# Unpowered prosthetic foot with an ankle that gives in all directions, and its heel-test stand

## Who needs it and why
- A university gait laboratory builds these feet for its own experiments on uneven ground and in turns.
- Its staff assemble, adjust and repair them with hand tools and a small workshop.

## What it is
- A passive, energy-storing left foot for a 60 kg user, in a shoe of size 27 cm.
- A stand on which a test machine presses the heel.

## Targets
- Load in level walking: 720 N, with up to 100 N m at the ankle.
- Toe up: the ankle has turned 14 to 18° at 100 N m.
- Other movement: at least 7° toe down, 8° to each side and 4° of turning each way. The ankle returns by itself.
- Standing with 720 N set 15 mm off centre tilts the ankle by no more than 3°.
- One proof load of 2,065 N on the ball of the foot, with the shank at 20°. This is the figure for users up to 80 kg.
- Neutral angle: adjustable by 2° each way, in steps under 1°.
- Foot and stand together: at most 5.5 kg, so that one person can carry them.

## What it must fit
- Leg side: a 30 mm tube, aligned by the standard adult pyramid.
- Test machine: a flat table with M5 threads in two rows 96 mm apart, at 0, 124 and 169 mm along each row.
- Heel test: shank leaning back 15°, 720 N through the tube, forefoot clear of the stand.

## Use
- Indoors, on treadmill and test machine. Measurement is from outside.

## Volume and cost
- 10 a year.
- Parts and outside work: €2,500 a set.

---

### What the loads ask of the ankle

The hardest moment is push-off: 720 N on the ball of the foot and 100 N m at the ankle. Turning 16° on the way there stores about 14 J (½ × 100 N m × 0.28 rad). The foot must take that in and give it back without power. Heel strike bends the ankle the other way with less moment. The side and turning movements need far less moment, but a range that a stiff foot doesn't have.

### One blade, or a joint with a spring behind it

The simplest foot is a single curved carbon blade bolted to the shank. It gives in pitch, but a blade of this size twists with roughly 20 N m a degree, so 8° to the side would take 160 N m. The ankle therefore needs a real joint.

A cross joint with two pins turns in pitch and roll but not about the shank, so the 4° of turning would need a third bearing. A ball does all three in one piece. I take a 28 mm ball in a greased cup.

The pitch spring could be a coil in the link behind the ankle. For 2.1 kN and 15 mm it comes out at 5.8 mm wire, 31 mm across and about 55 mm long. With two half eyes of 12 mm that fills 79 of the 86 mm between the hinges. Only 7 mm would be left for the length adjustment and a spring for toe down.

Instead the foot's own blades do the work. The ankle sits on an upper blade. A link, the tendon, joins the shank to the tail of a middle blade below it. Leaning forward pulls that tail up and leaning back pushes it down, so one blade springs both ways.

### Tendon and hinges

The upper hinge lies 44 mm behind and 44 mm above the ankle, which gives the tendon a lever of 53 mm at rest. At 16° toe up the lever has shrunk to about 47 mm, so 100 N m needs 2.1 kN.

Each link eye holds a bought spherical bearing, 10 × 19 × 9 mm, that tilts 12°. The tendon then only pulls and pushes while the ankle rolls and turns. Both links are 42CrMo4, turned and milled. The weakest pull section is the eye beside the bearing, with 53 MPa (2,100 N / 40 mm²). The 8.5 mm neck has 37 MPa. Both are before notch and bending.

The links meet in an M10 × 1 thread with a lock nut. Half a turn is 0.5 mm, or 0.5° at the ankle.

### Three blades, two of them our own

The sole blade is curved both ways and split at the toe. At ten a year its mould would eat the cost aim, so it is bought from a commercial foot. The middle and upper blades set the stiffness under study, so the laboratory makes them.

Both are carbon epoxy. Plain phenolic laminate bears some 100 to 140 MPa in bending, at best a third of what push-off puts into the middle blade. Blades of it would break and must not be fitted, so the parts list names carbon fibre for both, as for the sole blade.

The middle blade is 163 × 54 × 7.6 mm, cured flat and routed. Its slot narrows from 22.6 mm at the tail to 9 mm near the toe, so the prongs widen towards the root. The slot also gives room to the heads of the ankle's bolts when the blades close. Push-off puts an estimated 430 MPa into it. At 77 GPa that is 0.56% strain, under half of the 1.2% at which such laminates start to break.

The upper blade is 6.8 mm thick and rises 12.9° towards the ankle. It is cured on a form, because milling the curve from thick plate would cut the fibres. Two M8 bolts clamp all three blades at the forefoot.

### Bringing the ankle back sideways

A ball has no return of its own, and the blades add only a degree or two of twist. So a paddle, 8 mm thick, hangs under the ball in a well of the ankle frame. It swings fore and aft between two bronze shoes, and rolling presses it against one of them. Behind each shoe sits a polyurethane pad with 0.7 mm of preload.

At about 380 N/mm a pad, 21.25 mm below the centre, the pair gives 2 × 380 × 21.25² = 343 N m/rad, or 6 N m a degree. 720 N at 15 mm is 10.8 N m, so the pads give about 2° and the blades another 0.5°.

The 7 mm bore in each pad gives the rubber room to bulge.

### Stopping the roll but not the stride

The cap over the ball has a collar at both sides of the stem. Its lips reach 2.6 mm over the ball and stop the roll at 9.3°. Fore and aft the mouth lets the stem lean 28°, since without a stop between the blades the proof load is expected to take it to 23°, and the blades should carry that load, not the cap.

Frame, carrier, cap and stud are milled or turned from 7075 aluminium. Stud and cap are hard-anodised for wear. The cup is phenolic laminate. At push-off the ball presses with about 2.8 kN (720 N plus the tendon) on some 226 mm² beside the paddle's slot, or 12 MPa.

### Shell and leg connection

An injection tool for the shell can't pay at ten a year. The shell is cast cold in rubber, in printed moulds. It slides on toe first, and a lip holds it at the heel.

Pyramid adapter and tube clamp are bought titanium parts. A milled connector clamps the ball's stem, takes the adapter's four M6 screws on a 36 mm square and carries the upper hinge.

### The heel stand

The heel rests on a 10 mm aluminium platform with a back stop, on a steel plate 360 × 120 × 10 mm. The platform leaves the ball of the unloaded foot 26 mm above the plate. In the test the ankle should sink 11 mm and turn 5° toe down, which lowers the ball by about 21 mm (11 mm + 115 mm × tan 5°). A 12 mm plate would add 0.68 kg and break the mass limit.

### Assembly and service

1. Shoes with pads, carrier with cup, ball stud and cap go into the frame from above. The frame is then bolted to the upper blade, while the bolt heads can still be reached.
2. The lower link is pinned into the spring holder, and the middle blade's prongs shut that pin in.
3. The three blades are bolted together, then connector, upper pin, adapter and tube clamp follow. The shell goes on last.

To set the neutral angle, loosen the lock nut and the pin's set screw, push out the upper pin, swing the tendon back out of the connector's fork and turn the upper link. The pads are wear parts and lift out after connector, cap, stud and carrier. There are no cables or hoses. Hand tools and a small workshop's arbor press are enough: the press seats the bearings and pushes the paddle in between the shoes.

### Check against the brief

- **720 N, 100 N m at 14 to 18°:** to be tested; estimate 16°.
- **Toe down 7°:** to be tested. The joint has room for 15°, but from about 6.5° the spring holder presses into the shell's soft rim. If that stops it short of 7°, the rim must be cut lower at the heel.
- **Sideways 8°:** met, 9.3° to the stop.
- **Turning 4°:** met by geometry, 5°.
- **Return by itself:** to be tested. Near push-off the roll stiffness falls to an estimated 1.4 to 2.9 N m a degree. Still to be worked out is how far the loaded ball's friction holds it off centre.
- **Off-centre standing, 3°:** to be tested; estimate 2.5°.
- **Proof load 2,065 N:** missed. There is hardly any margin: the middle blade's strain is estimated at 1.15%, and the trade wants a foot to bear half as much again before it breaks, about 3,100 N. Before release a firm stop between the middle and upper blades must be added to catch them beyond 18°, and the foot must then bear 3,100 N in a test. Still to be worked out are the stop's height and place, from the gap that the two bent blades leave at 18°, and the strain in both blades once they bear on it. The model still lacks this stop.
- **Neutral angle:** met, about 2.7° each way in steps of 0.5°.
- **Mass 5.5 kg:** met by estimate, 4.95 kg. The solid shell may add 0.2 kg, which makes 5.15 kg.
- **Tube, pyramid, table and shoe size:** met. The clamp's bore is 30 mm, the bought pyramid is the standard adult one, the plate's holes for the table's M5 screws lie at 0, 124 and 169 mm in rows 96 mm apart, and the shell is 27 cm long.
- **Heel test, forefoot clear:** to be tested; only about 5 mm should remain.
- **€2,500:** not costed. The bought sole blade, the printed moulds and the lack of hard tooling serve it.

The blades have had no cyclic test. The foot must pass one before anybody wears it.

design.py (build123d, millimetres) builds the pieces and their assembly, and ends with product, the parts list, where each made piece names the folder of its shop programs. Its other words: bodies: what moves as one, the first standing still; joins: how the copies of a body hold; joints: a tree, each at 0 in the pose drawn; holds_by: the pair that keeps a setting, or hand, or load; loose: taken away before the rest moves; stops: copies that meet at the end of a range; loops: pins that close a linkage; followers: pushed along until they touch; springs: their two ends; order: each copy with the way it comes from, and how far; show: about six seconds of the product at work; stands: false if it is held, hung or bolted down; mounted: what a wall, door or bench holds; flexes: a piece that bends as the hinge; bends: pressed aside as the other moves; carries: the load of its use; yearly: how many are made in a year; spec: the ratings, loads, sizes and flows of such a product; turn: leaves its place by turning. Part 1 of 2:

FILE: design.py
"""Three-blade prosthetic foot with a spherical ankle, 60 kg class, left, on its heel-test platform."""
import functools
import math

from build123d import *


# ---- Axes. Foot axes: origin at the ankle centre A, z along the shank. Blade axes: origin at the lower hinge C.
TEST_TILT = 15  # the shank leans back for the heel test
ANKLE_HEIGHT = 111  # unloaded, the heel just touching; the first 200 N of the test press it some 3 mm together
HINGE_B = (-44, 44)
HINGE_C = (-64.3, -39.2)
BLADE_SLOPE = 12  # the middle blade falls towards the toe
BLADE_ROOT = 86  # the tail of the middle blade swings about here as the blade bends
WALKING_LOAD = 720  # newtons: a 60 kg user in level walking
TOE_DOWN, TOE_UP = 8, 18  # in walking
ROLL, YAW = 9.3, 5
FOOT_FLAT = 9.6  # the foot rolls over the platform's edge until its ball lies on the plate

# ---- Screws: clearance holes, tap drills, washers. All screws of the foot take thread lock: M8 at 29 N m, M6 at 12,
# the pyramid's set screws at 15, the socket's M4 at 1
CLEAR = {4: 4.5, 5: 5.5, 6: 6.4, 8: 8.4}
PITCH = {4: 0.7, 5: 0.8, 6: 1, 8: 1.25, 10: 1}  # the tendon's M10 is a fine thread
TAP_DRILL = {4: 3.3, 5: 4.2, 6: 5, 8: 6.8, 10: 9}
WASHER_T = 1.6
DRILL_POINT, LEAD_IN = 140, 0.4

# ---- Middle blade: 39 plies, all along the foot. From each face 3 woven, 5 heavy and 10 light unidirectional, with 3 woven in the middle
MID_LENGTH, MID_WIDTH, MID_T, MID_TAIL, MID_TOP = 163, 54, 7.6, -5.5, 0.7
MID_NOSE, MID_UNDER = MID_TAIL + MID_LENGTH, MID_TOP - MID_T
MID_CORNER = 3
PRONG_CHAMFER, PRONG_RUN_OUT = 1.2, 1  # under the ends of the prongs; it clears the holder's root radius
FORK_MOUTH, FORK_ROOT_W, FORK_ROOT, FORK_ROOT_R = 22.6, 9, 135, 3.5
TAIL_SCREWS = [(4.5, -19), (4.5, 19)]
FOREFOOT_BOLTS = [(143.5, -16), (143.5, 16)]

# ---- Upper blade: flat at the forefoot, five arcs, then the flat seat of the frame.
# 28 plies: from each face 3 woven along the foot and 2 at 45 degrees, with 18 heavy unidirectional between them
UPPER_LENGTH, UPPER_T, UPPER_TAIL_W = 135, 6.8, 44
UPPER_FLAT, UPPER_ARCS, UPPER_SEAT = 22.5, (22, 30, 8, 6, 4), 45.5
UPPER_BENDS = (2.0, 2.0, 2.2, 2.5, 4.2)
UPPER_TAPER = 58  # from the nose; the blade narrows from here to its tail
FRAME_BOLTS = (12, 32)  # from the tail

# ---- Lower blade, the sole of a commercial foot, in its free shape: corners (x, z or y, radius) of its faces and of its outline
LOWER_T, LOWER_CHORD_Z, LOWER_CHORD_SLOPE = 7, -29, -7
LOWER_TOP = MID_UNDER
LOWER_UNDER = LOWER_TOP - LOWER_T
LOWER_HEEL, LOWER_LENGTH = -8, 250
LOWER_TOE = LOWER_HEEL + LOWER_LENGTH
# It falls away from the middle blade just behind the bolts, so that the two spring freely until the heel carries about 700 N
LOWER_LEAVES, ARCH_X, ARCH_Z = 128, 62, -10
LOWER_TOP_LINE = [(LOWER_HEEL - 3, -26.8, 0), (4, -31.2, 36), (ARCH_X, ARCH_Z, 145), (LOWER_LEAVES, LOWER_TOP, 250), (167, LOWER_TOP, 120), (LOWER_TOE + 3, 3.6, 0)]
LOWER_SOLE_LINE = [(LOWER_HEEL - 3, -30.8, 0), (4, -35.2, 36), (ARCH_X, ARCH_Z - LOWER_T, 150), (LOWER_LEAVES, LOWER_UNDER, 250), (157, LOWER_UNDER, 50),
                   (LOWER_TOE + 3, 1.6, 0)]
LOWER_MEDIAL = [(LOWER_HEEL, -24, 20), (85, -24, 300), (150, -28.5, 300), (210, -28.5, 120), (LOWER_TOE, -26, 11), (LOWER_TOE, -6, 8)]
LOWER_SPLIT = [(190, -2.5, 100), (35, -2.5, 2.2), (35, 2.5, 2.2), (190, 2.5, 100)]  # from the toe almost to the heel
LOWER_LATERAL = [(232, 4, 6), (212, 28.5, 30), (150, 28.5, 300), (85, 24, 300), (LOWER_HEEL, 24, 20)]
HEAD_SEAT_D, HEAD_SEAT_DEPTH = 17, 1  # spot faces for the washers of the forefoot bolts

# ---- Ankle frame and ball joint
FRAME_L, FRAME_W, FRAME_TOP, FRAME_CHIN = 68, 44, 3, -19
FRAME_KEEL = 1  # x of its lowest edge
FRAME_CORNER, FRAME_EDGE = 1.5, 1
FRAME_HOLES = ((11.5, 13.5), (14, 16.5))  # tap and drill; the front one goes through into the well
MARK_D, MARK_DEPTH = 3, 1.2  # marks the ankle axis on each side
BALL_D, BALL_PLAY = 28, 0.1  # the plays hold room for the hard coats
STEM_D, STEM_PLAY, STEM_CHAMFER = 19, 0.05, 0.8
SOCKET_D, SOCKET_PLAY, SOCKET_DEPTH = 32, 0.06, 12.5
CAP_L, CAP_W, CAP_T, CAP_CORNER, CAP_GAP = 54, 39, 3, 4, 0.2
# The cap's collar stands at both sides of the stem. Its two lips reach 2.6 over the ball, and end the ankle's roll
COLLAR_D, COLLAR_TOP, COLLAR_TAPER = 34, 11, 30
CAP_MOUTH_W = round((STEM_D - STEM_PLAY) / math.cos(math.radians(ROLL)) + 2 * COLLAR_TOP * math.tan(math.radians(ROLL)), 1)
CAP_MOUTH_L = 28  # lets the stem lean 28 degrees, further than the proof load takes it
CAP_SCREWS = [(x, y) for x in (-23, 23) for y in (-15, 15)]
CAP_TAP, CAP_DRILL = 8.5, 11

# ---- Roll spring. The blades twist by a degree or two; the rest of the ankle's roll and yaw is sprung here. A paddle under the ball
# swings fore and aft between two greased bronze shoes, each on a preloaded pad of polyurethane, 85 Shore A (17 MPa).
# The arbor press pushes the paddle in between the shoes
WELL_L, WELL_W, WELL_R, WELL_FLOOR = 34, 38, 5.5, -27.5  # the frame's room for the spring
LEDGE_L, LEDGE_R, LEDGE_Z = 40, 8, -5  # the carrier of the cup rests on a ledge at each end of the well
CARRIER_BOTTOM, CARRIER_PLAY, CARRIER_RELIEF, CARRIER_SUNK = -15, 0.08, 0.3, 0.1
CUP_SLOT, CARRIER_SLOT, SLOT_R = (27, 15), (29, 16), 4.2  # the paddle's way, to 28 degrees toe up
PADDLE_T, PADDLE_REAR, PADDLE_ROOT, PADDLE_END, PADDLE_FILLET, PADDLE_LEAD = 8, -5.5, -11.4, -25, 2, 1
PADDLE_NECK_D, PADDLE_D, PADDLE_FLARE = 16, 20, (-15, -17.5)
PADDLE_SIDE = [(PADDLE_NECK_D / 2, PADDLE_FLARE[0]), (PADDLE_D / 2, PADDLE_FLARE[1]), (PADDLE_D / 2, PADDLE_END + STEM_CHAMFER), (PADDLE_D / 2 - STEM_CHAMFER, PADDLE_END)]
SHOE_L, SHOE_H, SHOE_T, SHOE_CORNER = 33.5, 11.4, 3, 1
PAD_L, PAD_H, PAD_CORNER, PAD_PRELOAD = 26, 10, 2, 0.7
PAD_BORE = 7  # gives the pad room to bulge
PAD_T, PAD_Z = (WELL_W - PADDLE_T) / 2 - SHOE_T + PAD_PRELOAD, (WELL_FLOOR + CARRIER_BOTTOM) / 2
DOWEL_D, DOWEL_L, DOWEL_X, DOWEL_SUNK, DOWEL_DRILL, DOWEL_HOLE = 3, 8, -5, 5, 7, 3.1  # in the stem's end; it sets the paddle in line with the fork

# ---- Tube connector
CONN_BOTTOM, ARM_UNDER, PLATE_UNDER, CONN_TOP = 26, 34, 47.5, 54
PLATE_W, PLATE_CORNER = 50, 3
ARM_W, ARM_END, ARM_CORNER = 32, -53.5, 2.5
BOSS_REAR, BOSS_FRONT, EAR_W, EAR_CORNER = -12.5, 9.8, 20, 3
BOSS_ROUNDS, CONN_FILLET = (2.5, 1.5), 4.2
RELIEF_W, RELIEF_END, SLIT_W = 3, -1, 2
CLAMP_SCREW = (19, 35)
ADAPTER_SCREWS = [(x, y) for x in (-18, 18) for y in (-18, 18)]  # four-hole prosthetic adapter, 36 mm square
ADAPTER_TAP, ADAPTER_DRILL = 9, 11
FORK_GAP, FORK_END = 14, -25.5
PIN_D, UPPER_PIN_L, PIN_SCREW_L = 8, 28, 6
PIN_PLAY = 0.01  # g6 pins: they slide by hand through the H7 cheeks and the washers
PIN_SCREW_Y = 11.5

# ---- Tendon: its length sets the ankle's neutral angle, by half turns of the thread, and the lock nut holds it.
# Its eyes tilt freely on their bearings, so it only pulls and pushes: 2.1 kN and the bearings' friction give 80 MPa in the neck, 110 at the flats' shoulders and 140 in the eyes
LINK_L = math.dist(HINGE_B, HINGE_C)
LINK_LEAN = math.degrees(math.atan2(HINGE_B[0] - HINGE_C[0], HINGE_B[1] - HINGE_C[1]))
EYE_D, EYE_W, EYE_BLEND, FLAT_R = 24, 9, 5, 3
SLEEVE_D, SLEEVE_END, SLEEVE_FLAT = 14, 47, 17
LINK_THREAD, SLEEVE_TAP, SLEEVE_DRILL = 10, 22.5, 25.5
SIGHT_D, SIGHT_HOLES = 2, (22.5, 42)
SHANK_END, NECK_START, NECK_END, NECK_D, NECK_R, STUD_END = 22, 26, 30, 8.5, 1.5, 56
LOWER_FLAT, LOCK_NUT_T = 29, 5  # the flats run out on the cone, short of the neck
BEARING_BORE, BEARING_D, BEARING_OUTER_W, BEARING_INNER_W, BEARING_SPHERE = 10, 19, 6, 9, 16  # ISO 12240-1 GE 10 C, tilts 12 degrees
BEARING_SEAT = BEARING_D - 0.02  # 19 N7; a stepped arbor presses the bearing to the middle of the eye, with retaining compound
# A steel washer at each side sets the inner ring in the middle of the fork. Its sleeve is held in the ring by retaining compound, and carries the pin
SPACER_D, SPACER_PLAY, SPACER_EDGE = 13, 0.05, 0.3
SPACER_T = (FORK_GAP - BEARING_INNER_W) / 2 - SPACER_PLAY
SPIGOT_D, SPIGOT_L = BEARING_BORE - 0.03, 4.3

# ---- Spring holder
HOLDER_REAR, HOLDER_FRONT, HOLDER_BOTTOM, HOLDER_TOP = -10.5, 15.5, -13.5, 8.5
HOLDER_WALL, HOLDER_WEB, HOLDER_ROUND, HOLDER_CORNER = 4.5, 2, 5, 3
CHEEKS_W, HOLDER_FILLET = 22, 3.2
HOLDER_ROOT_R = 1.5  # where cheeks and rear wall rise from the seats of the prongs
OIL_HOLE_D, OIL_HOLE_X, OIL_HOLES_Y = 1.5, 1.5, [side * (CHEEKS_W + FORK_GAP) / 4 for side in (-1, 1)]  # in the top of each cheek, down to the pin
BRIDGE_REAR = 12.5  # ahead of the eye a wall of full height ties the cheeks together: 2.1 kN give 50 MPa in it and in the web
WEB_HOLE_D = 10  # clears the eye and drains the fork

# ---- Pyramid adapter and shank connector: standard adult prosthetic pyramid, 30 mm pylon.
ADAPTER_T, ADAPTER_CORNER, ADAPTER_RIB_W, ADAPTER_RIB_H = 5.5, 6, 9, 1
DOME_R, DOME_TOP = 25, 69
PYRAMID_TOP, PYRAMID_W, PYRAMID_FLANK = 79.5, 16.8, 15
CLAMP_BOTTOM, CLAMP_BULGE, CLAMP_SHOULDER, CLAMP_WAIST, CLAMP_TOP = 65, 75.5, 83, 90, 111
CLAMP_D, CLAMP_BULGE_D, CLAMP_FACETS, CLAMP_THROAT = 34.5, 41, 36.5, 24
PYLON_D, PYLON_SEAT = 30, 84
CLAMP_SLIT, CLAMP_RELIEF_D, CLAMP_RELIEF = 1.4, 3, 87
LUG_D, LUG_Y, LUG_Z, LUG_FROM, LUG_TO = 9.5, -20, 101.5, -12.5, 9
SET_SCREW_Z, SET_SCREW_L = 75.3, 12

# ---- Test platform
BASE_L, BASE_W, PLATE_T, BASE_REAR = 360, 120, 10, -99
BASE_HOLES = [(x, y) for x in (6, 130, 175) for y in (-48, 48)]
BASE_SINK = 11.2
BLOCK_W, STOP_H, STOP_REAR, PLATFORM_L = 110, 50, -84, 40
PLATFORM_REAR = STOP_REAR + PLATE_T
BLOCK_SCREWS_Y, SLOT_TRAVEL = (-45, 45), 23
COUNTERBORE_D, COUNTERBORE_DEPTH = 10, 5.5
STOP_TAP, STOP_DRILL = 10, 13

# ---- Foot shell, as it stands on the platform: origin on the platform, under the ankle.
# Rows: x, medial y, lateral y, sole, top, seam, y of the crown, fullness above and below the seam. Widths
SKIN = [(-68, -3, 3, 11.5, 15, 13, 0, 2, 2), (-67, -10, 10, 8.5, 22, 13, 0, 2, 2.2), (-64, -17.5, 17.5, 5.5, 34, 13, 0, 2.2, 2.6),
        (-58, -24.5, 24.5, 2, 51, 13, 0, 2.4, 3.2), (-48, -30.5, 30.5, -0.3, 70, 13, 0, 2.7, 3.5), (-34, -33.5, 33.5, -1, 89, 14, 0, 3, 3.3),
        (-19, -34, 34, -0.5, 101, 19, 0, 2.9, 2.9), (-5, -34, 34.5, 1.5, 105, 34, 0, 2.6, 2.6), (15, -34.5, 35, 7, 101, 43, 0, 2.6, 2.5),
        (36, -35, 36, 11, 89, 46, 0, 3.1, 2.5), (48, -36, 37, 13, 82, 46, -1, 3.1, 2.5), (68, -37.5, 38.5, 15, 76, 44, -3, 2.9, 2.6),
        (92, -40, 41, 16, 69, 40, -4, 2.7, 2.8), (112, -41.5, 43, 16, 63, 37, -7, 2.5, 2.9), (127, -41.5, 43.5, 17, 60.5, 37.5, -10, 2.4, 2.9),
        (146, -40, 43, 23.5, 60, 41.5, -14, 2.4, 2.7), (168, -37.5, 38, 32, 63, 47.5, -18, 2.3, 2.5), (180, -36, 28, 35.5, 62, 51.5, -20, 2.3, 2.4),
        (190, -33.5, 13, 40, 63.5, 54.5, -21, 2.2, 2.2), (196, -30, -2, 45, 62.5, 56, -21, 2.1, 2.1), (199, -26, -12, 50.5, 60, 56, -20, 2, 2),
        (200, -22, -17, 54.5, 57.5, 56, -19.5, 2, 2)]
# The room is hollow under the arch. From ahead of it to the toe its floor stands above the sole, so that the blade lies in a bed all over the forefoot
ROOM = [(-64, -6, 6, 15, 40, 20, 0, 2.5, 3), (-61, -16, 16, 13.5, 47, 20, 0, 2.5, 3.5), (-56, -22.5, 22.5, 11, 58, 21, 0, 2.5, 4),
        (-51, -26, 26, 7, 69, 23, 0, 2.5, 4.2), (-45, -28.5, 28.5, 5.5, 82, 29, 0, 2.5, 4.4),
        (-36, -30.5, 30.5, 5.5, 101, 39, 0, 2.6, 4.2), (-15, -30.4, 30.4, 6.5, 107, 40, 0, 2.5, 3.8), (10, -30.2, 30.2, 12.5, 100, 40, 0, 2.6, 3.6),
        (36, -30, 30, 19.5, 82, 40, 0, 3.1, 3.6), (60, -29.8, 29.8, 22, 73, 40, 0, 3.4, 3.6), (78, -29.7, 29.7, 31.5, 68.5, 40, 0, 3.6, 3.6),
        (92, -29.6, 29.6, 32.5, 65, 40, 0, 3.8, 3.6), (112, -29.4, 29.4, 34, 57.5, 41, 0, 3.8, 3.6), (128, -29.2, 29.2, 37, 55.5, 43, 0, 3.6, 3.5),
        (146, -29, 29, 41.5, 55, 46, 0, 3.4, 3.4), (160, -28, 25, 44.5, 54.5, 48, -3, 3.2, 3.2), (175, -26, 13, 48, 54, 50, -9, 3, 3),
        (187, -22, -9, 51, 53.5, 52, -15, 2.5, 2.5)]
SKIN_SECTIONS, ROOM_SECTIONS, SEAM_R = 48, 32, 0.45
HEAD_GROOVE_L, HEAD_GROOVE_DEPTH = 60, 6  # in the bed, for the heads of the forefoot bolts
RIM_Z, MOUTH_FRONT, MOUTH_W, MOUTH_DEPTH, MOUTH_R = -20.5, 35, 48, 9, 5  # in foot axes
HEEL_CUT = [(-80, 15), (-34.5, 19.3), (-34.5, 44.5), (-19, 64.5)]  # cut down at the rear for the spring holder
TOE_CLEFTS = [(-7, 188, 54), (6, 184, 53), (18, 177, 51), (29, 168, 48)]  # y, and x, z of the web's centre
NAIL_AT, NAIL_L, NAIL_W, NAIL_R, NAIL_T = (188, -21, 58), 15, 14, 5, 0.5  # the big toe's nail
WEB_R, CLEFT_W, CLEFT_H, CLEFT_L, CLEFT_RISE, CLEFT_FALL = 5.5, 10, 7, 38, 6, 48

# ---- Places
FOOT = Location((0, 0, ANKLE_HEIGHT), (0, -TEST_TILT, 0))
BLADES_IN_FOOT = Location((HINGE_C[0], 0, HINGE_C[1]), (0, BLADE_SLOPE, 0))
BLADES = FOOT * BLADES_IN_FOOT
UPPER_NOSE = Location((MID_NOSE, 0, MID_TOP + UPPER_T))  # planes of the blades' outlines, in blade axes
LOWER_CHORD = Location((0, 0, LOWER_CHORD_Z), (0, LOWER_CHORD_SLOPE, 0))
SHELL = Location((0, 0, 2 * PLATE_T))
UPPER_EYE = FOOT * Location((HINGE_B[0], 0, HINGE_B[1]), (0, LINK_LEAN, 0))
LOWER_EYE = UPPER_EYE * Pos(0, 0, -LINK_L)
SIDES = [FOOT, FOOT * Rot(0, 0, 180)]  # of the roll spring: left, right
ALONG_Y, UPSIDE_DOWN = Rot(-90, 0, 0), Rot(180, 0, 0)


def upper_blade_stations(height):
    """Points (x, z) at the ends of the flats and arcs of the upper blade, at this height over its underside, from nose to tail."""
    x, z, slope = MID_NOSE, MID_TOP + height, 0
    points = [(x, z)]
    for underside, bend in [(UPPER_FLAT, 0), *zip(UPPER_ARCS, UPPER_BENDS), (UPPER_SEAT, 0)]:
        length, chord = underside - height * math.radians(bend), math.radians(slope + bend / 2)
        x, z, slope = x - length * math.cos(chord), z + length * math.sin(chord), slope + bend
        points.append((x, z))
    return points


UPPER_UNDERSIDE, UPPER_TOP = upper_blade_stations(0), upper_blade_stations(UPPER_T)
UPPER_TAIL = UPPER_TOP[-1]
SEAT_IN_BLADES = Location((UPPER_TAIL[0], 0, UPPER_TAIL[1]), (0, sum(UPPER_BENDS), 0))  # on the blade's top face, x forward
SEAT_IN_FOOT = BLADES_IN_FOOT * SEAT_IN_BLADES
SEAT_SLOPE = BLADE_SLOPE + sum(UPPER_BENDS)
FLANK_AT_SCREW = PYRAMID_W / 2 - (PYRAMID_TOP - SET_SCREW_Z) * math.tan(math.radians(PYRAMID_FLANK))
SET_SCREWS = [Rot(0, 0, a) * Location((FLANK_AT_SCREW, 0, SET_SCREW_Z), (0, 90 + PYRAMID_FLANK, 0)) * Pos(0, 0, SET_SCREW_L) for a in (0, 90, 180, 270)]


def seat_height(x):
    """Height of the frame's seat at x, in foot axes."""
    return SEAT_IN_FOOT.position.Z - (x - SEAT_IN_FOOT.position.X) * math.tan(math.radians(SEAT_SLOPE))


KEEL_Z = seat_height(FRAME_KEEL)
CHIN_SLOPE = math.degrees(math.atan2(FRAME_CHIN - KEEL_Z, FRAME_L / 2 - FRAME_KEEL))


def rounded_line(corners, close=False):
    """Straight lines through corners (u, v, radius), joined by tangent arcs."""
    radii = [c[2] for c in (corners if close else corners[1:-1])]
    with BuildLine() as line:
        FilletPolyline(*[c[:2] for c in corners], radius=radii, close=close)
    return line.wire()


def symmetric(side):
    """An outline that is symmetric about the x axis, from the corners (x, y, radius) of its left side, rear to front."""
    with BuildSketch(mode=Mode.PRIVATE) as outline:
        make_face(rounded_line([*((x, -y, r) for x, y, r in side), *side[::-1]], close=True).edges())
    return outline.sketch


def drilled(d, depth, full=None, full_depth=0):
    """The room of a blind hole that goes down from the origin and ends in the drill's point; threads are shown at full size."""
    point = d / 2 / math.tan(math.radians(DRILL_POINT / 2))
    mouth = [(full / 2, 0), (full / 2, -full_depth), (d / 2, -full_depth)] if full else [(d / 2, 0)]
    with BuildPart(mode=Mode.PRIVATE) as hole:
        with BuildSketch(Plane.XZ):
            Polygon((0, 0), (0, -depth - point), (d / 2, -depth), *mouth[::-1], align=None)
        revolve(axis=Axis.Z)
    return hole.part


def tapped(m, tap_depth, drill_depth):
    return drilled(TAP_DRILL[m], drill_depth, m, tap_depth)


def lead_in(d):
    """The room of the chamfer at the mouth of a bore that goes down from the origin."""
    return Solid.make_cone(d / 2 + 3 * LEAD_IN, d / 2 - LEAD_IN, 4 * LEAD_IN, Plane.YX.offset(-2 * LEAD_IN))


# ---- Blades. The lower one is the sole of a commercial foot; the middle and the upper one are laminated by the maker.
# A clear coat and the anodising keep the carbon off the aluminium of frame and holder.
# Middle and upper blade are carbon epoxy, 77 and 58 GPa in bending, and only carbon bears their load
def middle_blade_outline():
    half, mouth, c = MID_WIDTH / 2, FORK_MOUTH / 2, MID_CORNER
    return symmetric([(FORK_ROOT, FORK_ROOT_W / 2, FORK_ROOT_R), (HOLDER_FRONT, mouth, 0), (MID_TAIL + c, mouth, 0), (MID_TAIL, mouth + c, 0),
                      (MID_TAIL, half - c, 0), (MID_TAIL + c, half, 0), (MID_NOSE - c, half, 0), (MID_NOSE, half - c, 0)])


def prong_ends():
    """The room between and behind the prongs that the spring holder takes."""
    half, mouth, c = MID_WIDTH / 2, FORK_MOUTH / 2, MID_CORNER
    return symmetric([(HOLDER_REAR, half, 0), (MID_TAIL, half, 0), (MID_TAIL, mouth + c, 0), (MID_TAIL + c, mouth, 0), (HOLDER_FRONT + 2 * PRONG_RUN_OUT, mouth, PRONG_RUN_OUT)])


def make_middle_blade():
    with BuildPart() as blade:
        with BuildSketch(Plane.XY.offset(MID_UNDER)):
            add(middle_blade_outline())
            with Locations(*TAIL_SCREWS):
                Circle(CLEAR[6] / 2, mode=Mode.SUBTRACT)
            with Locations(*FOREFOOT_BOLTS):
                Circle(CLEAR[8] / 2, mode=Mode.SUBTRACT)
        extrude(amount=MID_T)
        with BuildSketch(Plane.XY.offset(MID_UNDER)):
            add(prong_ends())
            offset(amount=PRONG_CHAMFER)
        extrude(amount=PRONG_CHAMFER + PRONG_RUN_OUT / 2, taper=45, mode=Mode.SUBTRACT)
    return blade.part


def upper_blade_face(points):
    with BuildLine() as face:
        last = Line(points[0], points[1])
        for point in points[2:-1]:
            last = TangentArc(last @ 1, point, tangent=last % 1)
        Line(points[-2], points[-1])
    return face.wire()


def upper_blade_outline():
    tail, half, c = -UPPER_LENGTH, MID_WIDTH / 2, MID_CORNER
    return symmetric([(tail, UPPER_TAIL_W / 2 - FRAME_CORNER, 0), (tail + FRAME_CORNER, UPPER_TAIL_W / 2, 0), (-UPPER_TAPER, half, 0), (-c, half, 0), (0, half - c, 0)])


def blade_body(under, top, outline, plane):
    """The room between a blade's two curved faces, within its outline, which lies in the given plane."""
    with BuildPart(mode=Mode.PRIVATE) as body:
        with BuildSketch(Plane.XZ):
            with BuildLine():
                add([under, top])
                Line(under @ 0, top @ 0)
                Line(under @ 1, top @ 1)
            make_face()
        extrude(amount=MID_WIDTH, both=True)
        with BuildSketch(Plane(plane)):
            add(outline)
        extrude(amount=MID_WIDTH, both=True, mode=Mode.INTERSECT)
    return body.part


def make_upper_blade():
    with BuildPart() as blade:
        add(blade_body(upper_blade_face(UPPER_UNDERSIDE), upper_blade_face(UPPER_TOP), upper_blade_outline(), UPPER_NOSE))
        with Locations(*[(x, y, MID_TOP + UPPER_T) for x, y in FOREFOOT_BOLTS], *[SEAT_IN_BLADES * Pos(s, 0, 0) for s in FRAME_BOLTS]):
            Hole(CLEAR[8] / 2)
    return blade.part


def lower_blade_outline(split=True):
    with BuildSketch(mode=Mode.PRIVATE) as outline:
        make_face(rounded_line(LOWER_MEDIAL + (LOWER_SPLIT if split else []) + LOWER_LATERAL, close=True).edges())
    return outline.sketch


def lower_blade_body(split=True):
    return blade_body(rounded_line(LOWER_SOLE_LINE), rounded_line(LOWER_TOP_LINE), lower_blade_outline(split), LOWER_CHORD)


def make_lower_blade():
    with BuildPart() as blade:
        add(lower_blade_body())
        with Locations(*[Pos(x, y, LOWER_UNDER) * UPSIDE_DOWN for x, y in FOREFOOT_BOLTS]):
            CounterBoreHole(CLEAR[8] / 2, HEAD_SEAT_D / 2, HEAD_SEAT_DEPTH)
    return blade.part


# ---- Ankle
def frame_side():
    half = FRAME_L / 2
    return [(-half, FRAME_TOP), (-half, seat_height(-half)), (FRAME_KEEL, KEEL_Z), (half, FRAME_CHIN), (half, FRAME_TOP)]


def make_ankle_frame():
    with BuildPart() as frame:
        with BuildSketch(Plane.XZ):
            Polygon(*frame_side(), align=None)
        extrude(amount=FRAME_W / 2, both=True)
        chamfer(frame.edges().filter_by(Axis.Z), FRAME_CORNER)
        chamfer(frame.faces().sort_by(Axis.Z)[-1].edges(), FRAME_EDGE)
        for length, r, floor in ((LEDGE_L, LEDGE_R, LEDGE_Z), (WELL_L, WELL_R, WELL_FLOOR)):
            with BuildSketch(Plane.XY.offset(floor)):
                RectangleRounded(length, WELL_W, r)
            extrude(amount=FRAME_TOP - floor, mode=Mode.SUBTRACT)
        chamfer(frame.faces().sort_by(Axis.Z)[-1].inner_wires()[0].edges(), LEAD_IN)
        with Locations(*[(x, y, FRAME_TOP) for x, y in CAP_SCREWS]):
            add(tapped(4, CAP_TAP, CAP_DRILL), mode=Mode.SUBTRACT)
        for s, depths in zip(FRAME_BOLTS, FRAME_HOLES):
            with Locations(SEAT_IN_FOOT * Pos(s, 0, 0) * UPSIDE_DOWN):
                add(tapped(8, *depths), mode=Mode.SUBTRACT)
        with Locations(Plane.XZ.offset(FRAME_W / 2), Plane.ZX.offset(FRAME_W / 2)):
            add(drilled(MARK_D, MARK_DEPTH), mode=Mode.SUBTRACT)
    return frame.part


def carrier_plan(flange):
    """The socket carrier seen from above: its flange, which fits the frame, or its body, which hangs in the well."""
    length, r, play = (LEDGE_L, LEDGE_R, CARRIER_PLAY) if flange else (WELL_L, WELL_R, CARRIER_RELIEF)
    with BuildSketch(mode=Mode.PRIVATE) as plan:
        RectangleRounded(length - play, WELL_W - play, r)
    return plan.sketch


def make_socket_carrier():
    top = FRAME_TOP - CARRIER_SUNK
    with BuildPart() as carrier:
        for flange, low, high in ((True, LEDGE_Z, top), (False, CARRIER_BOTTOM, LEDGE_Z)):
            with BuildSketch(Plane.XY.offset(low)):
                add(carrier_plan(flange))
            extrude(amount=high - low)
        with Locations((0, 0, top)):
            Hole(SOCKET_D / 2, top + SOCKET_DEPTH)
            add(lead_in(SOCKET_D), mode=Mode.SUBTRACT)
        with BuildSketch():
            RectangleRounded(*CARRIER_SLOT, SLOT_R)
        extrude(amount=CARRIER_BOTTOM, mode=Mode.SUBTRACT)
    return carrier.part


def make_roll_shoe():
    with BuildPart() as shoe:
        with BuildSketch():
            RectangleRounded(SHOE_L, SHOE_H, SHOE_CORNER)
        extrude(amount=SHOE_T)
    return shoe.part


def make_roll_pad():
    with BuildPart() as pad:
        with BuildSketch():
            RectangleRounded(PAD_L, PAD_T, PAD_CORNER)
            Circle(PAD_BORE / 2, mode=Mode.SUBTRACT)
        extrude(amount=PAD_H)
    return pad.part


def make_socket_cup():
    with BuildPart() as cup:
        Cylinder((SOCKET_D - SOCKET_PLAY) / 2, SOCKET_DEPTH, align=(Align.CENTER, Align.CENTER, Align.MAX))
        chamfer(cup.edges().sort_by(Axis.Z)[0], LEAD_IN)
        Sphere((BALL_D + BALL_PLAY) / 2, mode=Mode.SUBTRACT)
        with BuildSketch():
            RectangleRounded(*CUP_SLOT, SLOT_R)
        extrude(amount=-SOCKET_DEPTH, mode=Mode.SUBTRACT)
    return cup.part


def make_socket_cap():
    with BuildPart() as cap:
        with BuildSketch(Plane.XY.offset(FRAME_TOP)):
            RectangleRounded(CAP_L, CAP_W, CAP_CORNER)
            with Locations(*CAP_SCREWS):
                Circle(CLEAR[4] / 2, mode=Mode.SUBTRACT)
        extrude(amount=CAP_T)
        with BuildSketch(Plane.XY.offset(CAP_GAP)):  # spigot
            Circle((SOCKET_D - SOCKET_PLAY) / 2)
        extrude(amount=FRAME_TOP - CAP_GAP)
        chamfer(cap.faces().sort_by(Axis.Z)[0].edges(), LEAD_IN)
        with BuildSketch(Plane.XY.offset(FRAME_TOP + CAP_T)):
            Circle(COLLAR_D / 2)
        extrude(amount=COLLAR_TOP - FRAME_TOP - CAP_T, taper=COLLAR_TAPER)
        with Locations((0, 0, FRAME_TOP + CAP_T)):  # the way of the stem between the lips
            Box(CAP_L, CAP_MOUTH_W, COLLAR_TOP, align=(Align.CENTER, Align.CENTER, Align.MIN), mode=Mode.SUBTRACT)
        with BuildSketch():
            SlotOverall(CAP_MOUTH_L, CAP_MOUTH_W)
        extrude(amount=COLLAR_TOP, mode=Mode.SUBTRACT)
        Sphere((BALL_D + BALL_PLAY) / 2, mode=Mode.SUBTRACT)
    return cap.part


def make_ball_stud():
    with BuildPart() as stud:
        Sphere(BALL_D / 2)
        Cylinder((STEM_D - STEM_PLAY) / 2, PLATE_UNDER, align=(Align.CENTER, Align.CENTER, Align.MIN))
        chamfer(stud.faces().sort_by(Axis.Z)[-1].edges(), STEM_CHAMFER)
        with BuildSketch(Plane.XZ):  # paddle
            Polygon((0, 0), (0, PADDLE_END), *PADDLE_SIDE[::-1], (PADDLE_NECK_D / 2, 0), align=None)
        revolve(axis=Axis.Z)
        for turn, face in ((0, PADDLE_T / 2), (90, -PADDLE_REAR), (180, PADDLE_T / 2)):  # its two flats and its back
            with BuildSketch(Plane.YZ.rotated((0, 0, turn))):
                with Locations((face, PADDLE_ROOT)):
                    RectangleRounded(BALL_D, BALL_D, PADDLE_FILLET, align=(Align.MIN, Align.MAX))
                if turn != 90:
                    with Locations((face, PADDLE_END)):  # parts the shoes on its way in
                        RegularPolygon(PADDLE_LEAD, 4)
            extrude(amount=BALL_D, both=True, mode=Mode.SUBTRACT)
        with Locations((DOWEL_X, 0, PLATE_UNDER)):
            add(drilled(DOWEL_D, DOWEL_DRILL), mode=Mode.SUBTRACT)
    return stud.part


def connector_plan(level):
    """The tube connector seen from above, at the level of its "plate", its "arm" or its "boss"."""
    half, arm, ear, c = PLATE_W / 2, ARM_W / 2, EAR_W / 2, PLATE_CORNER
    clamp = [(BOSS_FRONT, arm, BOSS_ROUNDS[1]), (BOSS_FRONT, ear, CONN_FILLET), (half, ear, 0)]
    side = {"plate": [(ARM_END, arm, 0), (-half, arm, CONN_FILLET), (-half, half - c, 0), (-half + c, half, 0), (half - c, half, 0), (half, half - c, 0)],
            "arm": [(ARM_END, arm, 0), *clamp], "boss": [(BOSS_REAR, arm, BOSS_ROUNDS[0]), *clamp]}[level]
    return symmetric(side)


def make_tube_connector():
    with BuildPart() as connector:
        for level, low, high in (("plate", PLATE_UNDER, CONN_TOP), ("arm", ARM_UNDER, PLATE_UNDER), ("boss", CONN_BOTTOM, ARM_UNDER)):
            with BuildSketch(Plane.XY.offset(low)):
                add(connector_plan(level))
            extrude(amount=high - low)
        chamfer(connector.edges().filter_by(Axis.Y).group_by(Axis.X)[0], ARM_CORNER)
        chamfer(connector.edges().filter_by(Axis.Y).group_by(Axis.Z)[0].sort_by(Axis.X)[-1], EAR_CORNER)
        with BuildSketch(Plane.XY.offset(ARM_UNDER)):  # fork for the upper link
            with Locations((ARM_END, 0)):
                SlotOverall(2 * (FORK_END - ARM_END), FORK_GAP)
        extrude(amount=CONN_TOP - ARM_UNDER, mode=Mode.SUBTRACT)
        with Locations(Pos(0, 0, CONN_BOTTOM) * UPSIDE_DOWN):  # seat of the stem
            Hole(STEM_D / 2, PLATE_UNDER - CONN_BOTTOM)
            add(lead_in(STEM_D), mode=Mode.SUBTRACT)
        with Locations((RELIEF_END, 0, PLATE_UNDER)):  # frees the clamp from the plate
            Box(PLATE_W, PLATE_W, RELIEF_W, align=(Align.MIN, Align.CENTER, Align.MAX), mode=Mode.SUBTRACT)
        with Locations((0, 0, PLATE_UNDER)):  # slit of the clamp
            Box(PLATE_W, SLIT_W, CONN_TOP, align=(Align.MIN, Align.CENTER, Align.MAX), mode=Mode.SUBTRACT)
        with Locations(Plane.XZ.offset(ARM_W / 2) * Pos(*HINGE_B)):
            Hole(PIN_D / 2)
            add(lead_in(PIN_D), mode=Mode.SUBTRACT)
        with Locations(Plane.XZ.offset(EAR_W / 2) * Pos(*CLAMP_SCREW)):  # clearance in the near ear, M6 in the far one
            CounterBoreHole(6 / 2, CLEAR[6] / 2, EAR_W / 2)
        with Locations(*[(x, y, CONN_TOP) for x, y in ADAPTER_SCREWS if x < 0]):
            add(tapped(6, ADAPTER_TAP, ADAPTER_DRILL), mode=Mode.SUBTRACT)
        with Locations(*[(x, y, CONN_TOP) for x, y in ADAPTER_SCREWS if x > 0]):
            Hole(6 / 2, CONN_TOP - PLATE_UNDER)
        with Locations((DOWEL_X, 0, CONN_TOP)):
            Hole(DOWEL_HOLE / 2, CONN_TOP - PLATE_UNDER)
        with Locations(Pos(HINGE_B[0], PIN_SCREW_Y, ARM_UNDER) * UPSIDE_DOWN):
            Hole(4 / 2, HINGE_B[1] - ARM_UNDER)
    return connector.part


def make_pyramid_adapter():
    dome_centre = DOME_TOP - DOME_R
    with BuildPart() as adapter:
        with Locations((0, 0, dome_centre)):
            Sphere(DOME_R)
        split(bisect_by=Plane.XY.offset(CONN_TOP + 1))
        with BuildSketch(Plane.XY.offset(CONN_TOP)):
            RectangleRounded(PLATE_W, PLATE_W, ADAPTER_CORNER)
        extrude(amount=ADAPTER_T)
        with BuildSketch(Plane.XY.offset(CONN_TOP + ADAPTER_T)):
            Rectangle(PLATE_W, ADAPTER_RIB_W)
            Rectangle(ADAPTER_RIB_W, PLATE_W)
        extrude(amount=ADAPTER_RIB_H)
        with BuildSketch(Plane.XY.offset(PYRAMID_TOP)):
            Rectangle(PYRAMID_W, PYRAMID_W)
        extrude(amount=CLAMP_BOTTOM - PYRAMID_TOP, taper=PYRAMID_FLANK)
        chamfer(adapter.faces().sort_by(Axis.Z)[-1].edges(), 0.3)
        with Locations(*[(x, y, CONN_TOP + ADAPTER_T) for x, y in ADAPTER_SCREWS]):
            Cylinder(7, DOME_R, align=(Align.CENTER, Align.CENTER, Align.MIN), mode=Mode.SUBTRACT)
            CounterSinkHole(CLEAR[6] / 2, 13.44 / 2, counter_sink_angle=90)
    return adapter.part


def make_shank_connector():
    r = CLAMP_D / 2
    with BuildPart() as clamp:
        with BuildSketch(Plane.XZ):
            with BuildLine():
                Polyline((r, CLAMP_WAIST), (r, CLAMP_TOP), (PYLON_D / 2, CLAMP_TOP), (PYLON_D / 2, PYLON_SEAT), (CLAMP_THROAT / 2 + 1, PYLON_SEAT),
                         (CLAMP_THROAT / 2, CLAMP_BOTTOM), (r, CLAMP_BOTTOM))
                ThreePointArc((r, CLAMP_BOTTOM), (CLAMP_BULGE_D / 2, CLAMP_BULGE), (r + 1.5, CLAMP_SHOULDER))
                TangentArc((r, CLAMP_WAIST), (r + 1.5, CLAMP_SHOULDER), tangent=(0, -1))
            make_face()
        revolve(axis=Axis.Z)
        with Locations((0, 0, DOME_TOP - DOME_R)):  # seat on the dome
            Sphere(DOME_R, mode=Mode.SUBTRACT)
        with BuildSketch():  # four facets between the set screws
            Rectangle(CLAMP_FACETS, CLAMP_FACETS, rotation=45)
        extrude(amount=CLAMP_TOP, mode=Mode.INTERSECT)
        with BuildSketch(Plane.YZ.offset(LUG_FROM)):  # lug of the clamp screw
            with Locations((LUG_Y, LUG_Z)):
                Circle(LUG_D / 2)
                Rectangle(-LUG_Y / 2, LUG_D, align=(Align.MIN, Align.CENTER))
        extrude(amount=LUG_TO - LUG_FROM)
        with Locations((0, 0, CLAMP_TOP)):
            Hole(PYLON_D / 2, CLAMP_TOP - PYLON_SEAT)
        with Locations(Plane.YZ.offset(LUG_TO) * Pos(LUG_Y, LUG_Z)):
            Hole(5 / 2)
            Hole(CLEAR[5] / 2, LUG_TO)
        with BuildSketch(Plane.XZ):
            with Locations((0, CLAMP_RELIEF)):
                Circle(CLAMP_RELIEF_D / 2)
                Rectangle(CLAMP_SLIT, CLAMP_TOP, align=(Align.CENTER, Align.MIN))
        extrude(amount=CLAMP_D, mode=Mode.SUBTRACT)
        with Locations(*SET_SCREWS):
            Cylinder(8 / 2, 2 * SET_SCREW_L, mode=Mode.SUBTRACT)
    return clamp.part


def link_profile(shank):
    """Half section (r, z) of a link before its flats are milled: a ball at the origin, blended into a shank along +z."""
    with BuildSketch(mode=Mode.PRIVATE) as profile:
        Circle(EYE_D / 2)
        split(bisect_by=Plane.YZ)
        make_face(rounded_line([(0, 0, 0), (SLEEVE_D / 2, 0, 0), *shank, (0, shank[-1][1], 0)], close=True).edges())
        fillet([v for v in profile.vertices() if abs(v.X - SLEEVE_D / 2) < 0.01 and v.Y < EYE_D / 2], EYE_BLEND)
    return profile.sketch


UPPER_SHANK = [(SLEEVE_D / 2, SLEEVE_END - 0.5, 0), (SLEEVE_D / 2 - 0.5, SLEEVE_END, 0)]
LOWER_SHANK = [(SLEEVE_D / 2, SHANK_END, 0), (NECK_D / 2, NECK_START, NECK_R), (NECK_D / 2, NECK_END, NECK_R), (LINK_THREAD / 2, NECK_END + 1, 0),
               (LINK_THREAD / 2, STUD_END - 1, 0), (LINK_THREAD / 2 - 1, STUD_END, 0)]


def link_blank(shank, flat_end):
    with BuildPart(mode=Mode.PRIVATE) as link:
        with BuildSketch(Plane.XZ):
            add(link_profile(shank))
        revolve(axis=Axis.Z)
        with BuildSketch(Plane.YZ):
            with Locations(*[(side * (EYE_W + EYE_D) / 2, flat_end) for side in (-1, 1)]):
                RectangleRounded(EYE_D, 2 * flat_end, FLAT_R, align=(Align.CENTER, Align.MAX))
        extrude(amount=EYE_D, both=True, mode=Mode.SUBTRACT)
        with Locations(Plane.XZ.offset(EYE_W / 2), Plane.ZX.offset(EYE_W / 2)):  # bearing seat
            Hole(BEARING_SEAT / 2)
            add(lead_in(BEARING_SEAT), mode=Mode.SUBTRACT)
    return link.part


def make_upper_link():
    with BuildPart() as link:
        add(link_blank(UPPER_SHANK, SLEEVE_FLAT))
        with Locations((0, 0, SLEEVE_END)):
            add(tapped(LINK_THREAD, SLEEVE_TAP, SLEEVE_DRILL), mode=Mode.SUBTRACT)
        with Locations(*[Plane.ZY.offset(SLEEVE_D / 2) * Pos(z, 0) for z in SIGHT_HOLES]):
            Hole(SIGHT_D / 2, SLEEVE_D / 2)
    return link.part


def make_lower_link():
    with BuildPart() as link:
        add(link_blank(LOWER_SHANK, LOWER_FLAT))
    return link.part


def make_bearing_outer():
    with BuildPart() as ring:
        Cylinder(BEARING_D / 2, BEARING_OUTER_W)
        chamfer(ring.edges().filter_by(GeomType.CIRCLE), 0.3)
        Sphere(BEARING_SPHERE / 2 + 0.02, mode=Mode.SUBTRACT)
    return ring.part


def make_bearing_inner():
    with BuildPart() as ring:
        Sphere(BEARING_SPHERE / 2)
        Cylinder(BEARING_D / 2, BEARING_INNER_W, mode=Mode.INTERSECT)
        Hole(BEARING_BORE / 2)
    return ring.part


def make_washer(bore, d, t):
    with BuildPart() as washer:
        with BuildSketch():
            Circle(d / 2)
            Circle(bore / 2, mode=Mode.SUBTRACT)
        extrude(amount=t)
    return washer.part


def make_hinge_washer():
    with BuildPart() as washer:
        Cylinder(SPACER_D / 2, SPACER_T, align=(Align.CENTER, Align.CENTER, Align.MIN))
        Cylinder(SPIGOT_D / 2, SPIGOT_L, align=(Align.CENTER, Align.CENTER, Align.MAX))
        ends = washer.faces().sort_by(Axis.Z)
        chamfer(ends[0].edges() + ends[-1].edges(), SPACER_EDGE)
        Hole(PIN_D / 2)
    return washer.part


def holder_plan(cheeks=False):
    """The spring holder seen from above: its floor, or its rear wall and cheeks."""
    half, wall, c = MID_WIDTH / 2, HOLDER_REAR + HOLDER_WALL, HOLDER_CORNER
    if cheeks:
        return symmetric([(HOLDER_REAR, half, 0), (wall, half, 0), (wall, CHEEKS_W / 2, HOLDER_FILLET), (HOLDER_FRONT, CHEEKS_W / 2, 0)])
    return symmetric([(HOLDER_REAR, half, 0), (HOLDER_FRONT - c, half, 0), (HOLDER_FRONT, half - c, 0)])


def make_spring_holder():
    with BuildPart() as holder:
        for plan, low, high in ((holder_plan(), HOLDER_BOTTOM, MID_UNDER), (holder_plan(cheeks=True), MID_UNDER, HOLDER_TOP)):
            with BuildSketch(Plane.XY.offset(low)):
                add(plan)
            extrude(amount=high - low)
        fillet(holder.edges().filter_by(Plane.XY).filter_by(Edge.is_interior), HOLDER_ROOT_R)
        fillet([e for e in holder.edges().filter_by(Axis.X).group_by(Axis.Z)[-1] if abs(e.center().Y) > CHEEKS_W], HOLDER_ROUND)
        with BuildSketch(Plane.XY.offset(HOLDER_BOTTOM + HOLDER_WEB)):  # fork for the lower link, open at the rear
            with Locations((BRIDGE_REAR, 0)):
                RectangleRounded(MID_WIDTH, FORK_GAP, HOLDER_FILLET, align=(Align.MAX, Align.CENTER))
        extrude(amount=HOLDER_TOP - HOLDER_BOTTOM, mode=Mode.SUBTRACT)
        with Locations(Plane.XZ.offset(CHEEKS_W / 2)):
            Hole(PIN_D / 2)
            add(lead_in(PIN_D), mode=Mode.SUBTRACT)
        with Locations(*[(x, y, MID_UNDER) for x, y in TAIL_SCREWS]):
            Hole(6 / 2)
        with Locations(*[(OIL_HOLE_X, y, HOLDER_TOP) for y in OIL_HOLES_Y]):
            Hole(OIL_HOLE_D / 2, HOLDER_TOP)
        with Locations((0, 0, HOLDER_BOTTOM + HOLDER_WEB)):
            Hole(WEB_HOLE_D / 2, HOLDER_WEB)
    return holder.part

def section(x, y0, y1, z0, z1, seam, crown, n_top, n_sole, bead):
    """The outline across x: two superellipses that meet at the seam, where the mould leaves a bead."""
    halves = []
    for base, tip, peak, n in ((seam + bead, z1, crown, n_top), (seam - bead, z0, (y0 + y1) / 2, n_sole)):
        points = []
        for k in range(13):
            c, s = math.cos(k * math.pi / 12), abs(math.sin(k * math.pi / 12))
            r = (abs(c) ** n + s ** n) ** (-1 / n)
            points.append(Vector(x, peak + r * c * (y1 - peak if c > 0 else peak - y0), base + r * s * (tip - base)))
        rise = Vector(0, 0, (tip - base) * math.pi / 12)
        halves.append(Edge.make_spline(points, [rise, -rise], parameters=list(range(13)), scale=False))
    beads = [Edge.make_three_point_arc((x, y, seam - bead), (x, y + out * bead, seam), (x, y, seam + bead)) for y, out in ((y0, -1), (y1, 1)) if bead]
    return Face(Wire([*halves, *beads]))


def even(rows, count):
    """Rows at even steps, on curves that pass through the given ones and never overshoot them."""
    steps = [math.hypot(b[0] - a[0], max(abs(v - u) for u, v in zip(a[1:4], b[1:4]))) for a, b in zip(rows, rows[1:])]
    rates = [[(v - u) / h for u, v in zip(a, b)] for a, b, h in zip(rows, rows[1:], steps)]
    slopes = [rates[0], *([2 * p * q / (p + q) if p * q > 0 else 0 for p, q in zip(a, b)] for a, b in zip(rates, rates[1:])), rates[-1]]
    out = []
    for i in range(count):
        s, k = i * sum(steps) / (count - 1), 0
        while k < len(steps) - 1 and s > steps[k]:
            s, k = s - steps[k], k + 1
        t, h = s / steps[k], steps[k]
        out.append([(1 + 2 * t) * (1 - t) ** 2 * a + t * (1 - t) ** 2 * h * p + t * t * (3 - 2 * t) * b + t * t * (t - 1) * h * q
                    for a, b, p, q in zip(rows[k], rows[k + 1], slopes[k], slopes[k + 1])])
    return out


def toe_cleft(y, x, z):
    """A vee groove that runs over the top of the web between two toes, round its end and out underneath."""
    with BuildPart(mode=Mode.PRIVATE) as cleft:
        with BuildLine(Plane.XZ.offset(-y)) as path:
            web = CenterArc((x, z), WEB_R, CLEFT_FALL - 90, 180 - CLEFT_FALL - CLEFT_RISE)
            Line(web @ 1, web @ 1 + (web % 1) * CLEFT_L)
            Line(web @ 0, web @ 0 - (web % 0) * CLEFT_L)
        with BuildSketch(Plane((x + WEB_R, y, z), x_dir=(0, -1, 0), z_dir=(0, 0, 1))):
            with BuildLine():
                TangentArc((0.4, 0), (CLEFT_W / 2, CLEFT_H), tangent=(0.15, 1))
                mirror(about=Plane.YZ)
                Line((-0.4, 0), (0.4, 0))
                Line((-CLEFT_W / 2, CLEFT_H), (CLEFT_W / 2, CLEFT_H))
            make_face()
        sweep(path=path.wire())
    return cleft.part


@functools.cache
def shell_skin():
    with BuildPart(mode=Mode.PRIVATE) as skin:
        loft([section(*row, SEAM_R) for row in even(SKIN, SKIN_SECTIONS)])
        split(bisect_by=Plane.XY)  # the heel's flat tread
    return skin.part


def toe_nail():
    with BuildPart(mode=Mode.PRIVATE) as nail:
        with BuildSketch(Plane(NAIL_AT)):
            RectangleRounded(NAIL_L, NAIL_W, NAIL_R)
        extrude(amount=NAIL_L)
        add(Pos(0, 0, NAIL_T) * shell_skin(), mode=Mode.INTERSECT)
    return nail.part


@functools.cache
def shell_room():
    with BuildPart(mode=Mode.PRIVATE) as room:
        loft([section(*row, 0) for row in even(ROOM, ROOM_SECTIONS)])
    return room.part


RIM = Plane(SHELL.inverse() * FOOT * Pos(0, 0, RIM_Z))


def shell_opening():
    """All that lies over the rim and behind the cut at the heel."""
    front = RIM.from_local_coords((MOUTH_FRONT + 15, 0, 0))
    with BuildPart(mode=Mode.PRIVATE) as opening:
        with BuildSketch(Plane.XZ):
            Polygon(*HEEL_CUT, (front.X, front.Z), (front.X, ANKLE_HEIGHT), (HEEL_CUT[0][0], ANKLE_HEIGHT), align=None)
        extrude(amount=BASE_W / 2, both=True)
    return opening.part


def shell_mouth():
    with BuildPart(mode=Mode.PRIVATE) as mouth:
        with BuildSketch(RIM):
            RectangleRounded(2 * MOUTH_FRONT, MOUTH_W, MOUTH_R)
        extrude(amount=MOUTH_DEPTH, both=True)
    return mouth.part


def shell_bed():
    """Bed of the sole blade, with a pocket for its toe, a lip over its heel and a groove for each bolt head."""
    with BuildPart(mode=Mode.PRIVATE) as bed:
        add(lower_blade_body(split=False))
        with BuildSketch(Plane.XY.offset(LOWER_UNDER + HEAD_SEAT_DEPTH)):
            with Locations(*[(x + HEAD_SEAT_D / 2, y) for x, y in FOREFOOT_BOLTS]):
                SlotOverall(HEAD_GROOVE_L, HEAD_SEAT_D, align=(Align.MAX, Align.CENTER))
        extrude(amount=-HEAD_SEAT_DEPTH - HEAD_GROOVE_DEPTH)
    return SHELL.inverse() * BLADES * bed.part


def make_foot_shell():
    with BuildPart() as shell:
        add(shell_skin())
        add(toe_nail())
        add([toe_cleft(*cleft) for cleft in TOE_CLEFTS], mode=Mode.SUBTRACT)
        for hollow in (shell_opening(), shell_room(), shell_mouth(), shell_bed()):
            add(hollow, mode=Mode.SUBTRACT)
    return shell.part


# ---- Test platform
PLATFORM_SCREWS = [(PLATFORM_REAR + PLATFORM_L / 2, y) for y in BLOCK_SCREWS_Y]
STOP_SCREWS = [(STOP_REAR + PLATE_T / 2, y) for y in BLOCK_SCREWS_Y]


def make_base_plate():
    with BuildPart() as base:
        with Locations((BASE_REAR, 0, 0)):
            Box(BASE_L, BASE_W, PLATE_T, align=(Align.MIN, Align.CENTER, Align.MIN))
        with Locations(*[(x, y, PLATE_T) for x, y in BASE_HOLES]):  # for the test machine's table
            CounterSinkHole(CLEAR[5] / 2, BASE_SINK / 2, counter_sink_angle=90)
        with Locations(*PLATFORM_SCREWS):
            Hole(5 / 2)
        with Locations(*[Pos(x, y, 0) * UPSIDE_DOWN for x, y in STOP_SCREWS]):
            CounterBoreHole(CLEAR[5] / 2, COUNTERBORE_D / 2, COUNTERBORE_DEPTH)
    return base.part


def make_heel_platform():
    with BuildPart() as platform:
        Box(PLATFORM_L, BLOCK_W, PLATE_T, align=(Align.CENTER, Align.CENTER, Align.MIN))
        for width, depth in ((CLEAR[5], PLATE_T), (COUNTERBORE_D, COUNTERBORE_DEPTH)):
            with BuildSketch(Plane.XY.offset(PLATE_T)):
                with Locations(*[(0, y) for y in BLOCK_SCREWS_Y]):
                    SlotCenterToCenter(SLOT_TRAVEL, width)
            extrude(amount=-depth, mode=Mode.SUBTRACT)
    return platform.part


def make_back_stop():
    with BuildPart() as stop:
        Box(PLATE_T, BLOCK_W, STOP_H, align=(Align.CENTER, Align.CENTER, Align.MIN))
        with Locations(*[Pos(0, y, 0) * UPSIDE_DOWN for y in BLOCK_SCREWS_Y]):
            add(tapped(5, STOP_TAP, STOP_DRILL), mode=Mode.SUBTRACT)
    return stop.part


# ---- Standard parts. Heads: diameter, height, key
CAP_HEAD = {5: (8.5, 5, 4), 6: (10, 6, 5)}
BUTTON_HEAD = {4: (7.6, 2.2, 2.5), 6: (10.5, 3.3, 4), 8: (14, 4.4, 5)}
SET_KEY = {4: 2, 8: 4}


def make_screw(kind, m, length):
    r, tip = m / 2, min(0.6, 0.12 * m)
    with BuildPart() as screw:
        with BuildSketch(Plane.XZ):
            with BuildLine():
                if kind == "cap":
                    d, top, key = CAP_HEAD[m]
                    head = [(r, 0), (d / 2, 0), (d / 2, 0.9 * top), (d / 2 - 0.1 * top, top), (0, top)]
                elif kind == "button":
                    d, top, key = BUTTON_HEAD[m]
                    head = [(r, 0), (d / 2, 0), (d / 2, 0.15 * top)]
                    RadiusArc(head[-1], (0.2 * d, top), -0.55 * d)
                    Line((0.2 * d, top), (0, top))
                elif kind == "countersunk":
                    top, key = 0, 4
                    head = [(r, -0.62 * m), (1.12 * m, 0), (0, 0)]
                else:
                    top, key = 0, SET_KEY[m]
                    head = [(r, 0), (0, 0)]
                Polyline((0, top), (0, -length), (r - tip, -length), (r, tip - length), *head)
            make_face()
        revolve(axis=Axis.Z)
        with BuildSketch(Plane.XY.offset(top)):
            RegularPolygon(key / 2, 6, major_radius=False)
        extrude(amount=-0.6 * key, mode=Mode.SUBTRACT)
    return screw.part


def make_nut(m, flats, t):
    with BuildPart() as nut:
        Cylinder(0.58 * flats, t, align=(Align.CENTER, Align.CENTER, Align.MIN))
        chamfer(nut.edges().filter_by(GeomType.CIRCLE), 0.08 * flats)
        with BuildSketch():
            RegularPolygon(flats / 2, 6, major_radius=False)
        extrude(amount=t, mode=Mode.INTERSECT)
        Hole(m / 2)
    return nut.part


def make_pin(length, d=PIN_D - PIN_PLAY):
    with BuildPart() as pin:
        Cylinder(d / 2, length, align=(Align.CENTER, Align.CENTER, Align.MIN))
        chamfer(pin.edges().filter_by(GeomType.CIRCLE), round(d / 10, 1))
    return pin.part


if __name__ == "__main__":
    hinges = [FOOT * Pos(HINGE_B[0], 0, HINGE_B[1]) * ALONG_Y, BLADES * ALONG_Y]
    seat = FOOT * SEAT_IN_FOOT
    outer, inner, spacer = make_bearing_outer(), make_bearing_inner(), make_hinge_washer()
    shoe, pad = make_roll_shoe(), make_roll_pad()
    washer_8, washer_6, nut_8 = make_washer(8.4, 16, WASHER_T), make_washer(6.4, 12, WASHER_T), make_nut(8, 13, 6.8)
    forefoot_bolt, frame_bolt, holder_screw = make_screw("button", 8, 32), make_screw("button", 8, 18), make_screw("button", 6, 16)
    cap_screw, adapter_screw, set_screw = make_screw("button", 4, 10), make_screw("countersunk", 6, 12), make_screw("set", 8, SET_SCREW_L)
    block_screw = make_screw("cap", 5, 12)
    assembly = Compound(children=[
        Location() * make_base_plate(),  # Base plate-1
        Pos(PLATFORM_SCREWS[0][0], 0, PLATE_T) * make_heel_platform(),  # Heel platform-1
        Pos(STOP_SCREWS[0][0], 0, PLATE_T) * make_back_stop(),  # Back stop-1
        *[Pos(x, y, 2 * PLATE_T - COUNTERBORE_DEPTH) * block_screw for x, y in PLATFORM_SCREWS],  # Platform screw
        *[Pos(x, y, COUNTERBORE_DEPTH) * UPSIDE_DOWN * block_screw for x, y in STOP_SCREWS],  # Platform screw
        SHELL * make_foot_shell(),  # Foot shell-1
        BLADES * make_lower_blade(),  # Lower blade-1
        BLADES * make_middle_blade(),  # Middle blade-1
        BLADES * make_upper_blade(),  # Upper blade-1
        *[BLADES * Pos(x, y, LOWER_UNDER + HEAD_SEAT_DEPTH - WASHER_T) * UPSIDE_DOWN * forefoot_bolt for x, y in FOREFOOT_BOLTS],  # Forefoot bolt
        *[BLADES * Pos(x, y, MID_TOP + UPPER_T) * washer_8 for x, y in FOREFOOT_BOLTS],  # Blade washer
        *[BLADES * Pos(x, y, MID_TOP + UPPER_T + WASHER_T) * nut_8 for x, y in FOREFOOT_BOLTS],  # Forefoot nut
        FOOT * make_ankle_frame(),  # Ankle frame-1
        *[seat * Pos(s, 0, -UPPER_T - WASHER_T) * washer_8 for s in FRAME_BOLTS],  # Blade washer
        *[seat * Pos(s, 0, -UPPER_T - WASHER_T) * UPSIDE_DOWN * frame_bolt for s in FRAME_BOLTS],  # Frame bolt
        *[BLADES * Pos(x, y, LOWER_UNDER + HEAD_SEAT_DEPTH - WASHER_T) * washer_8 for x, y in FOREFOOT_BOLTS],  # Blade washer
        *[side * Pos(0, PADDLE_T / 2, PAD_Z) * ALONG_Y * shoe for side in SIDES],  # Roll shoe
        *[side * Pos(0, PADDLE_T / 2 + SHOE_T + PAD_T / 2, PAD_Z - PAD_H / 2) * pad for side in SIDES],  # Roll pad
        FOOT * make_socket_carrier(),  # Socket carrier-1
        FOOT * make_socket_cup(),  # Socket cup-1
        FOOT * make_socket_cap(),  # Socket cap-1
        *[FOOT * Pos(x, y, FRAME_TOP + CAP_T) * cap_screw for x, y in CAP_SCREWS],  # Socket screw
        FOOT * make_ball_stud(),  # Ball stud-1
        FOOT * Pos(DOWEL_X, 0, PLATE_UNDER - DOWEL_SUNK) * make_pin(DOWEL_L, DOWEL_D),  # Stem dowel-1
        FOOT * make_tube_connector(),  # Tube connector-1
        FOOT * Pos(CLAMP_SCREW[0], -EAR_W / 2, CLAMP_SCREW[1]) * Rot(90, 0, 0) * make_screw("cap", 6, 20),  # Connector screw-1
        FOOT * make_pyramid_adapter(),  # Pyramid adapter-1
        *[FOOT * Pos(x, y, CONN_TOP + ADAPTER_T) * adapter_screw for x, y in ADAPTER_SCREWS],  # Adapter screw
        FOOT * make_shank_connector(),  # Shank connector-1
        *[FOOT * place * set_screw for place in SET_SCREWS],  # Pyramid set screw
        FOOT * Pos(LUG_TO, LUG_Y, LUG_Z) * Rot(0, 90, 0) * make_screw("cap", 5, 20),  # Pylon clamp screw-1
        UPPER_EYE * UPSIDE_DOWN * make_upper_link(),  # Upper link-1
        LOWER_EYE * make_lower_link(),  # Lower link-1
        UPPER_EYE * Location((0, 0, -SLEEVE_END - LOCK_NUT_T), (0, 0, 30)) * make_nut(LINK_THREAD, 16, LOCK_NUT_T),  # Lock nut-1
        *[hinge * outer for hinge in hinges],  # Bearing outer ring
        *[hinge * inner for hinge in hinges],  # Bearing inner ring
        *[hinge * side * Pos(0, 0, BEARING_INNER_W / 2) * spacer for hinge in hinges for side in (Location(), UPSIDE_DOWN)],  # Hinge washer
        hinges[0] * Pos(0, 0, -UPPER_PIN_L / 2) * make_pin(UPPER_PIN_L),  # Upper pin-1
        hinges[1] * Pos(0, 0, -CHEEKS_W / 2) * make_pin(CHEEKS_W),  # Lower pin-1
        FOOT * Pos(HINGE_B[0], PIN_SCREW_Y, HINGE_B[1] - (PIN_D - PIN_PLAY) / 2 - PIN_SCREW_L) * UPSIDE_DOWN * make_screw("set", 4, PIN_SCREW_L),  # Pin set screw-1
        BLADES * make_spring_holder(),  # Spring holder-1
        *[BLADES * Pos(x, y, MID_TOP) * washer_6 for x, y in TAIL_SCREWS],  # Holder washer
        *[BLADES * Pos(x, y, MID_TOP + WASHER_T) * holder_screw for x, y in TAIL_SCREWS],  # Holder screw
    ])


def point(place, x=0, y=0, z=0):
    return list((place * Pos(x, y, z)).position)


def way(place, x=0, y=0, z=0):
    return list((place * Pos(x, y, z)).position - place.position)


def copies(name, *numbers):
    return [f"{name}-{n}" for n in numbers]
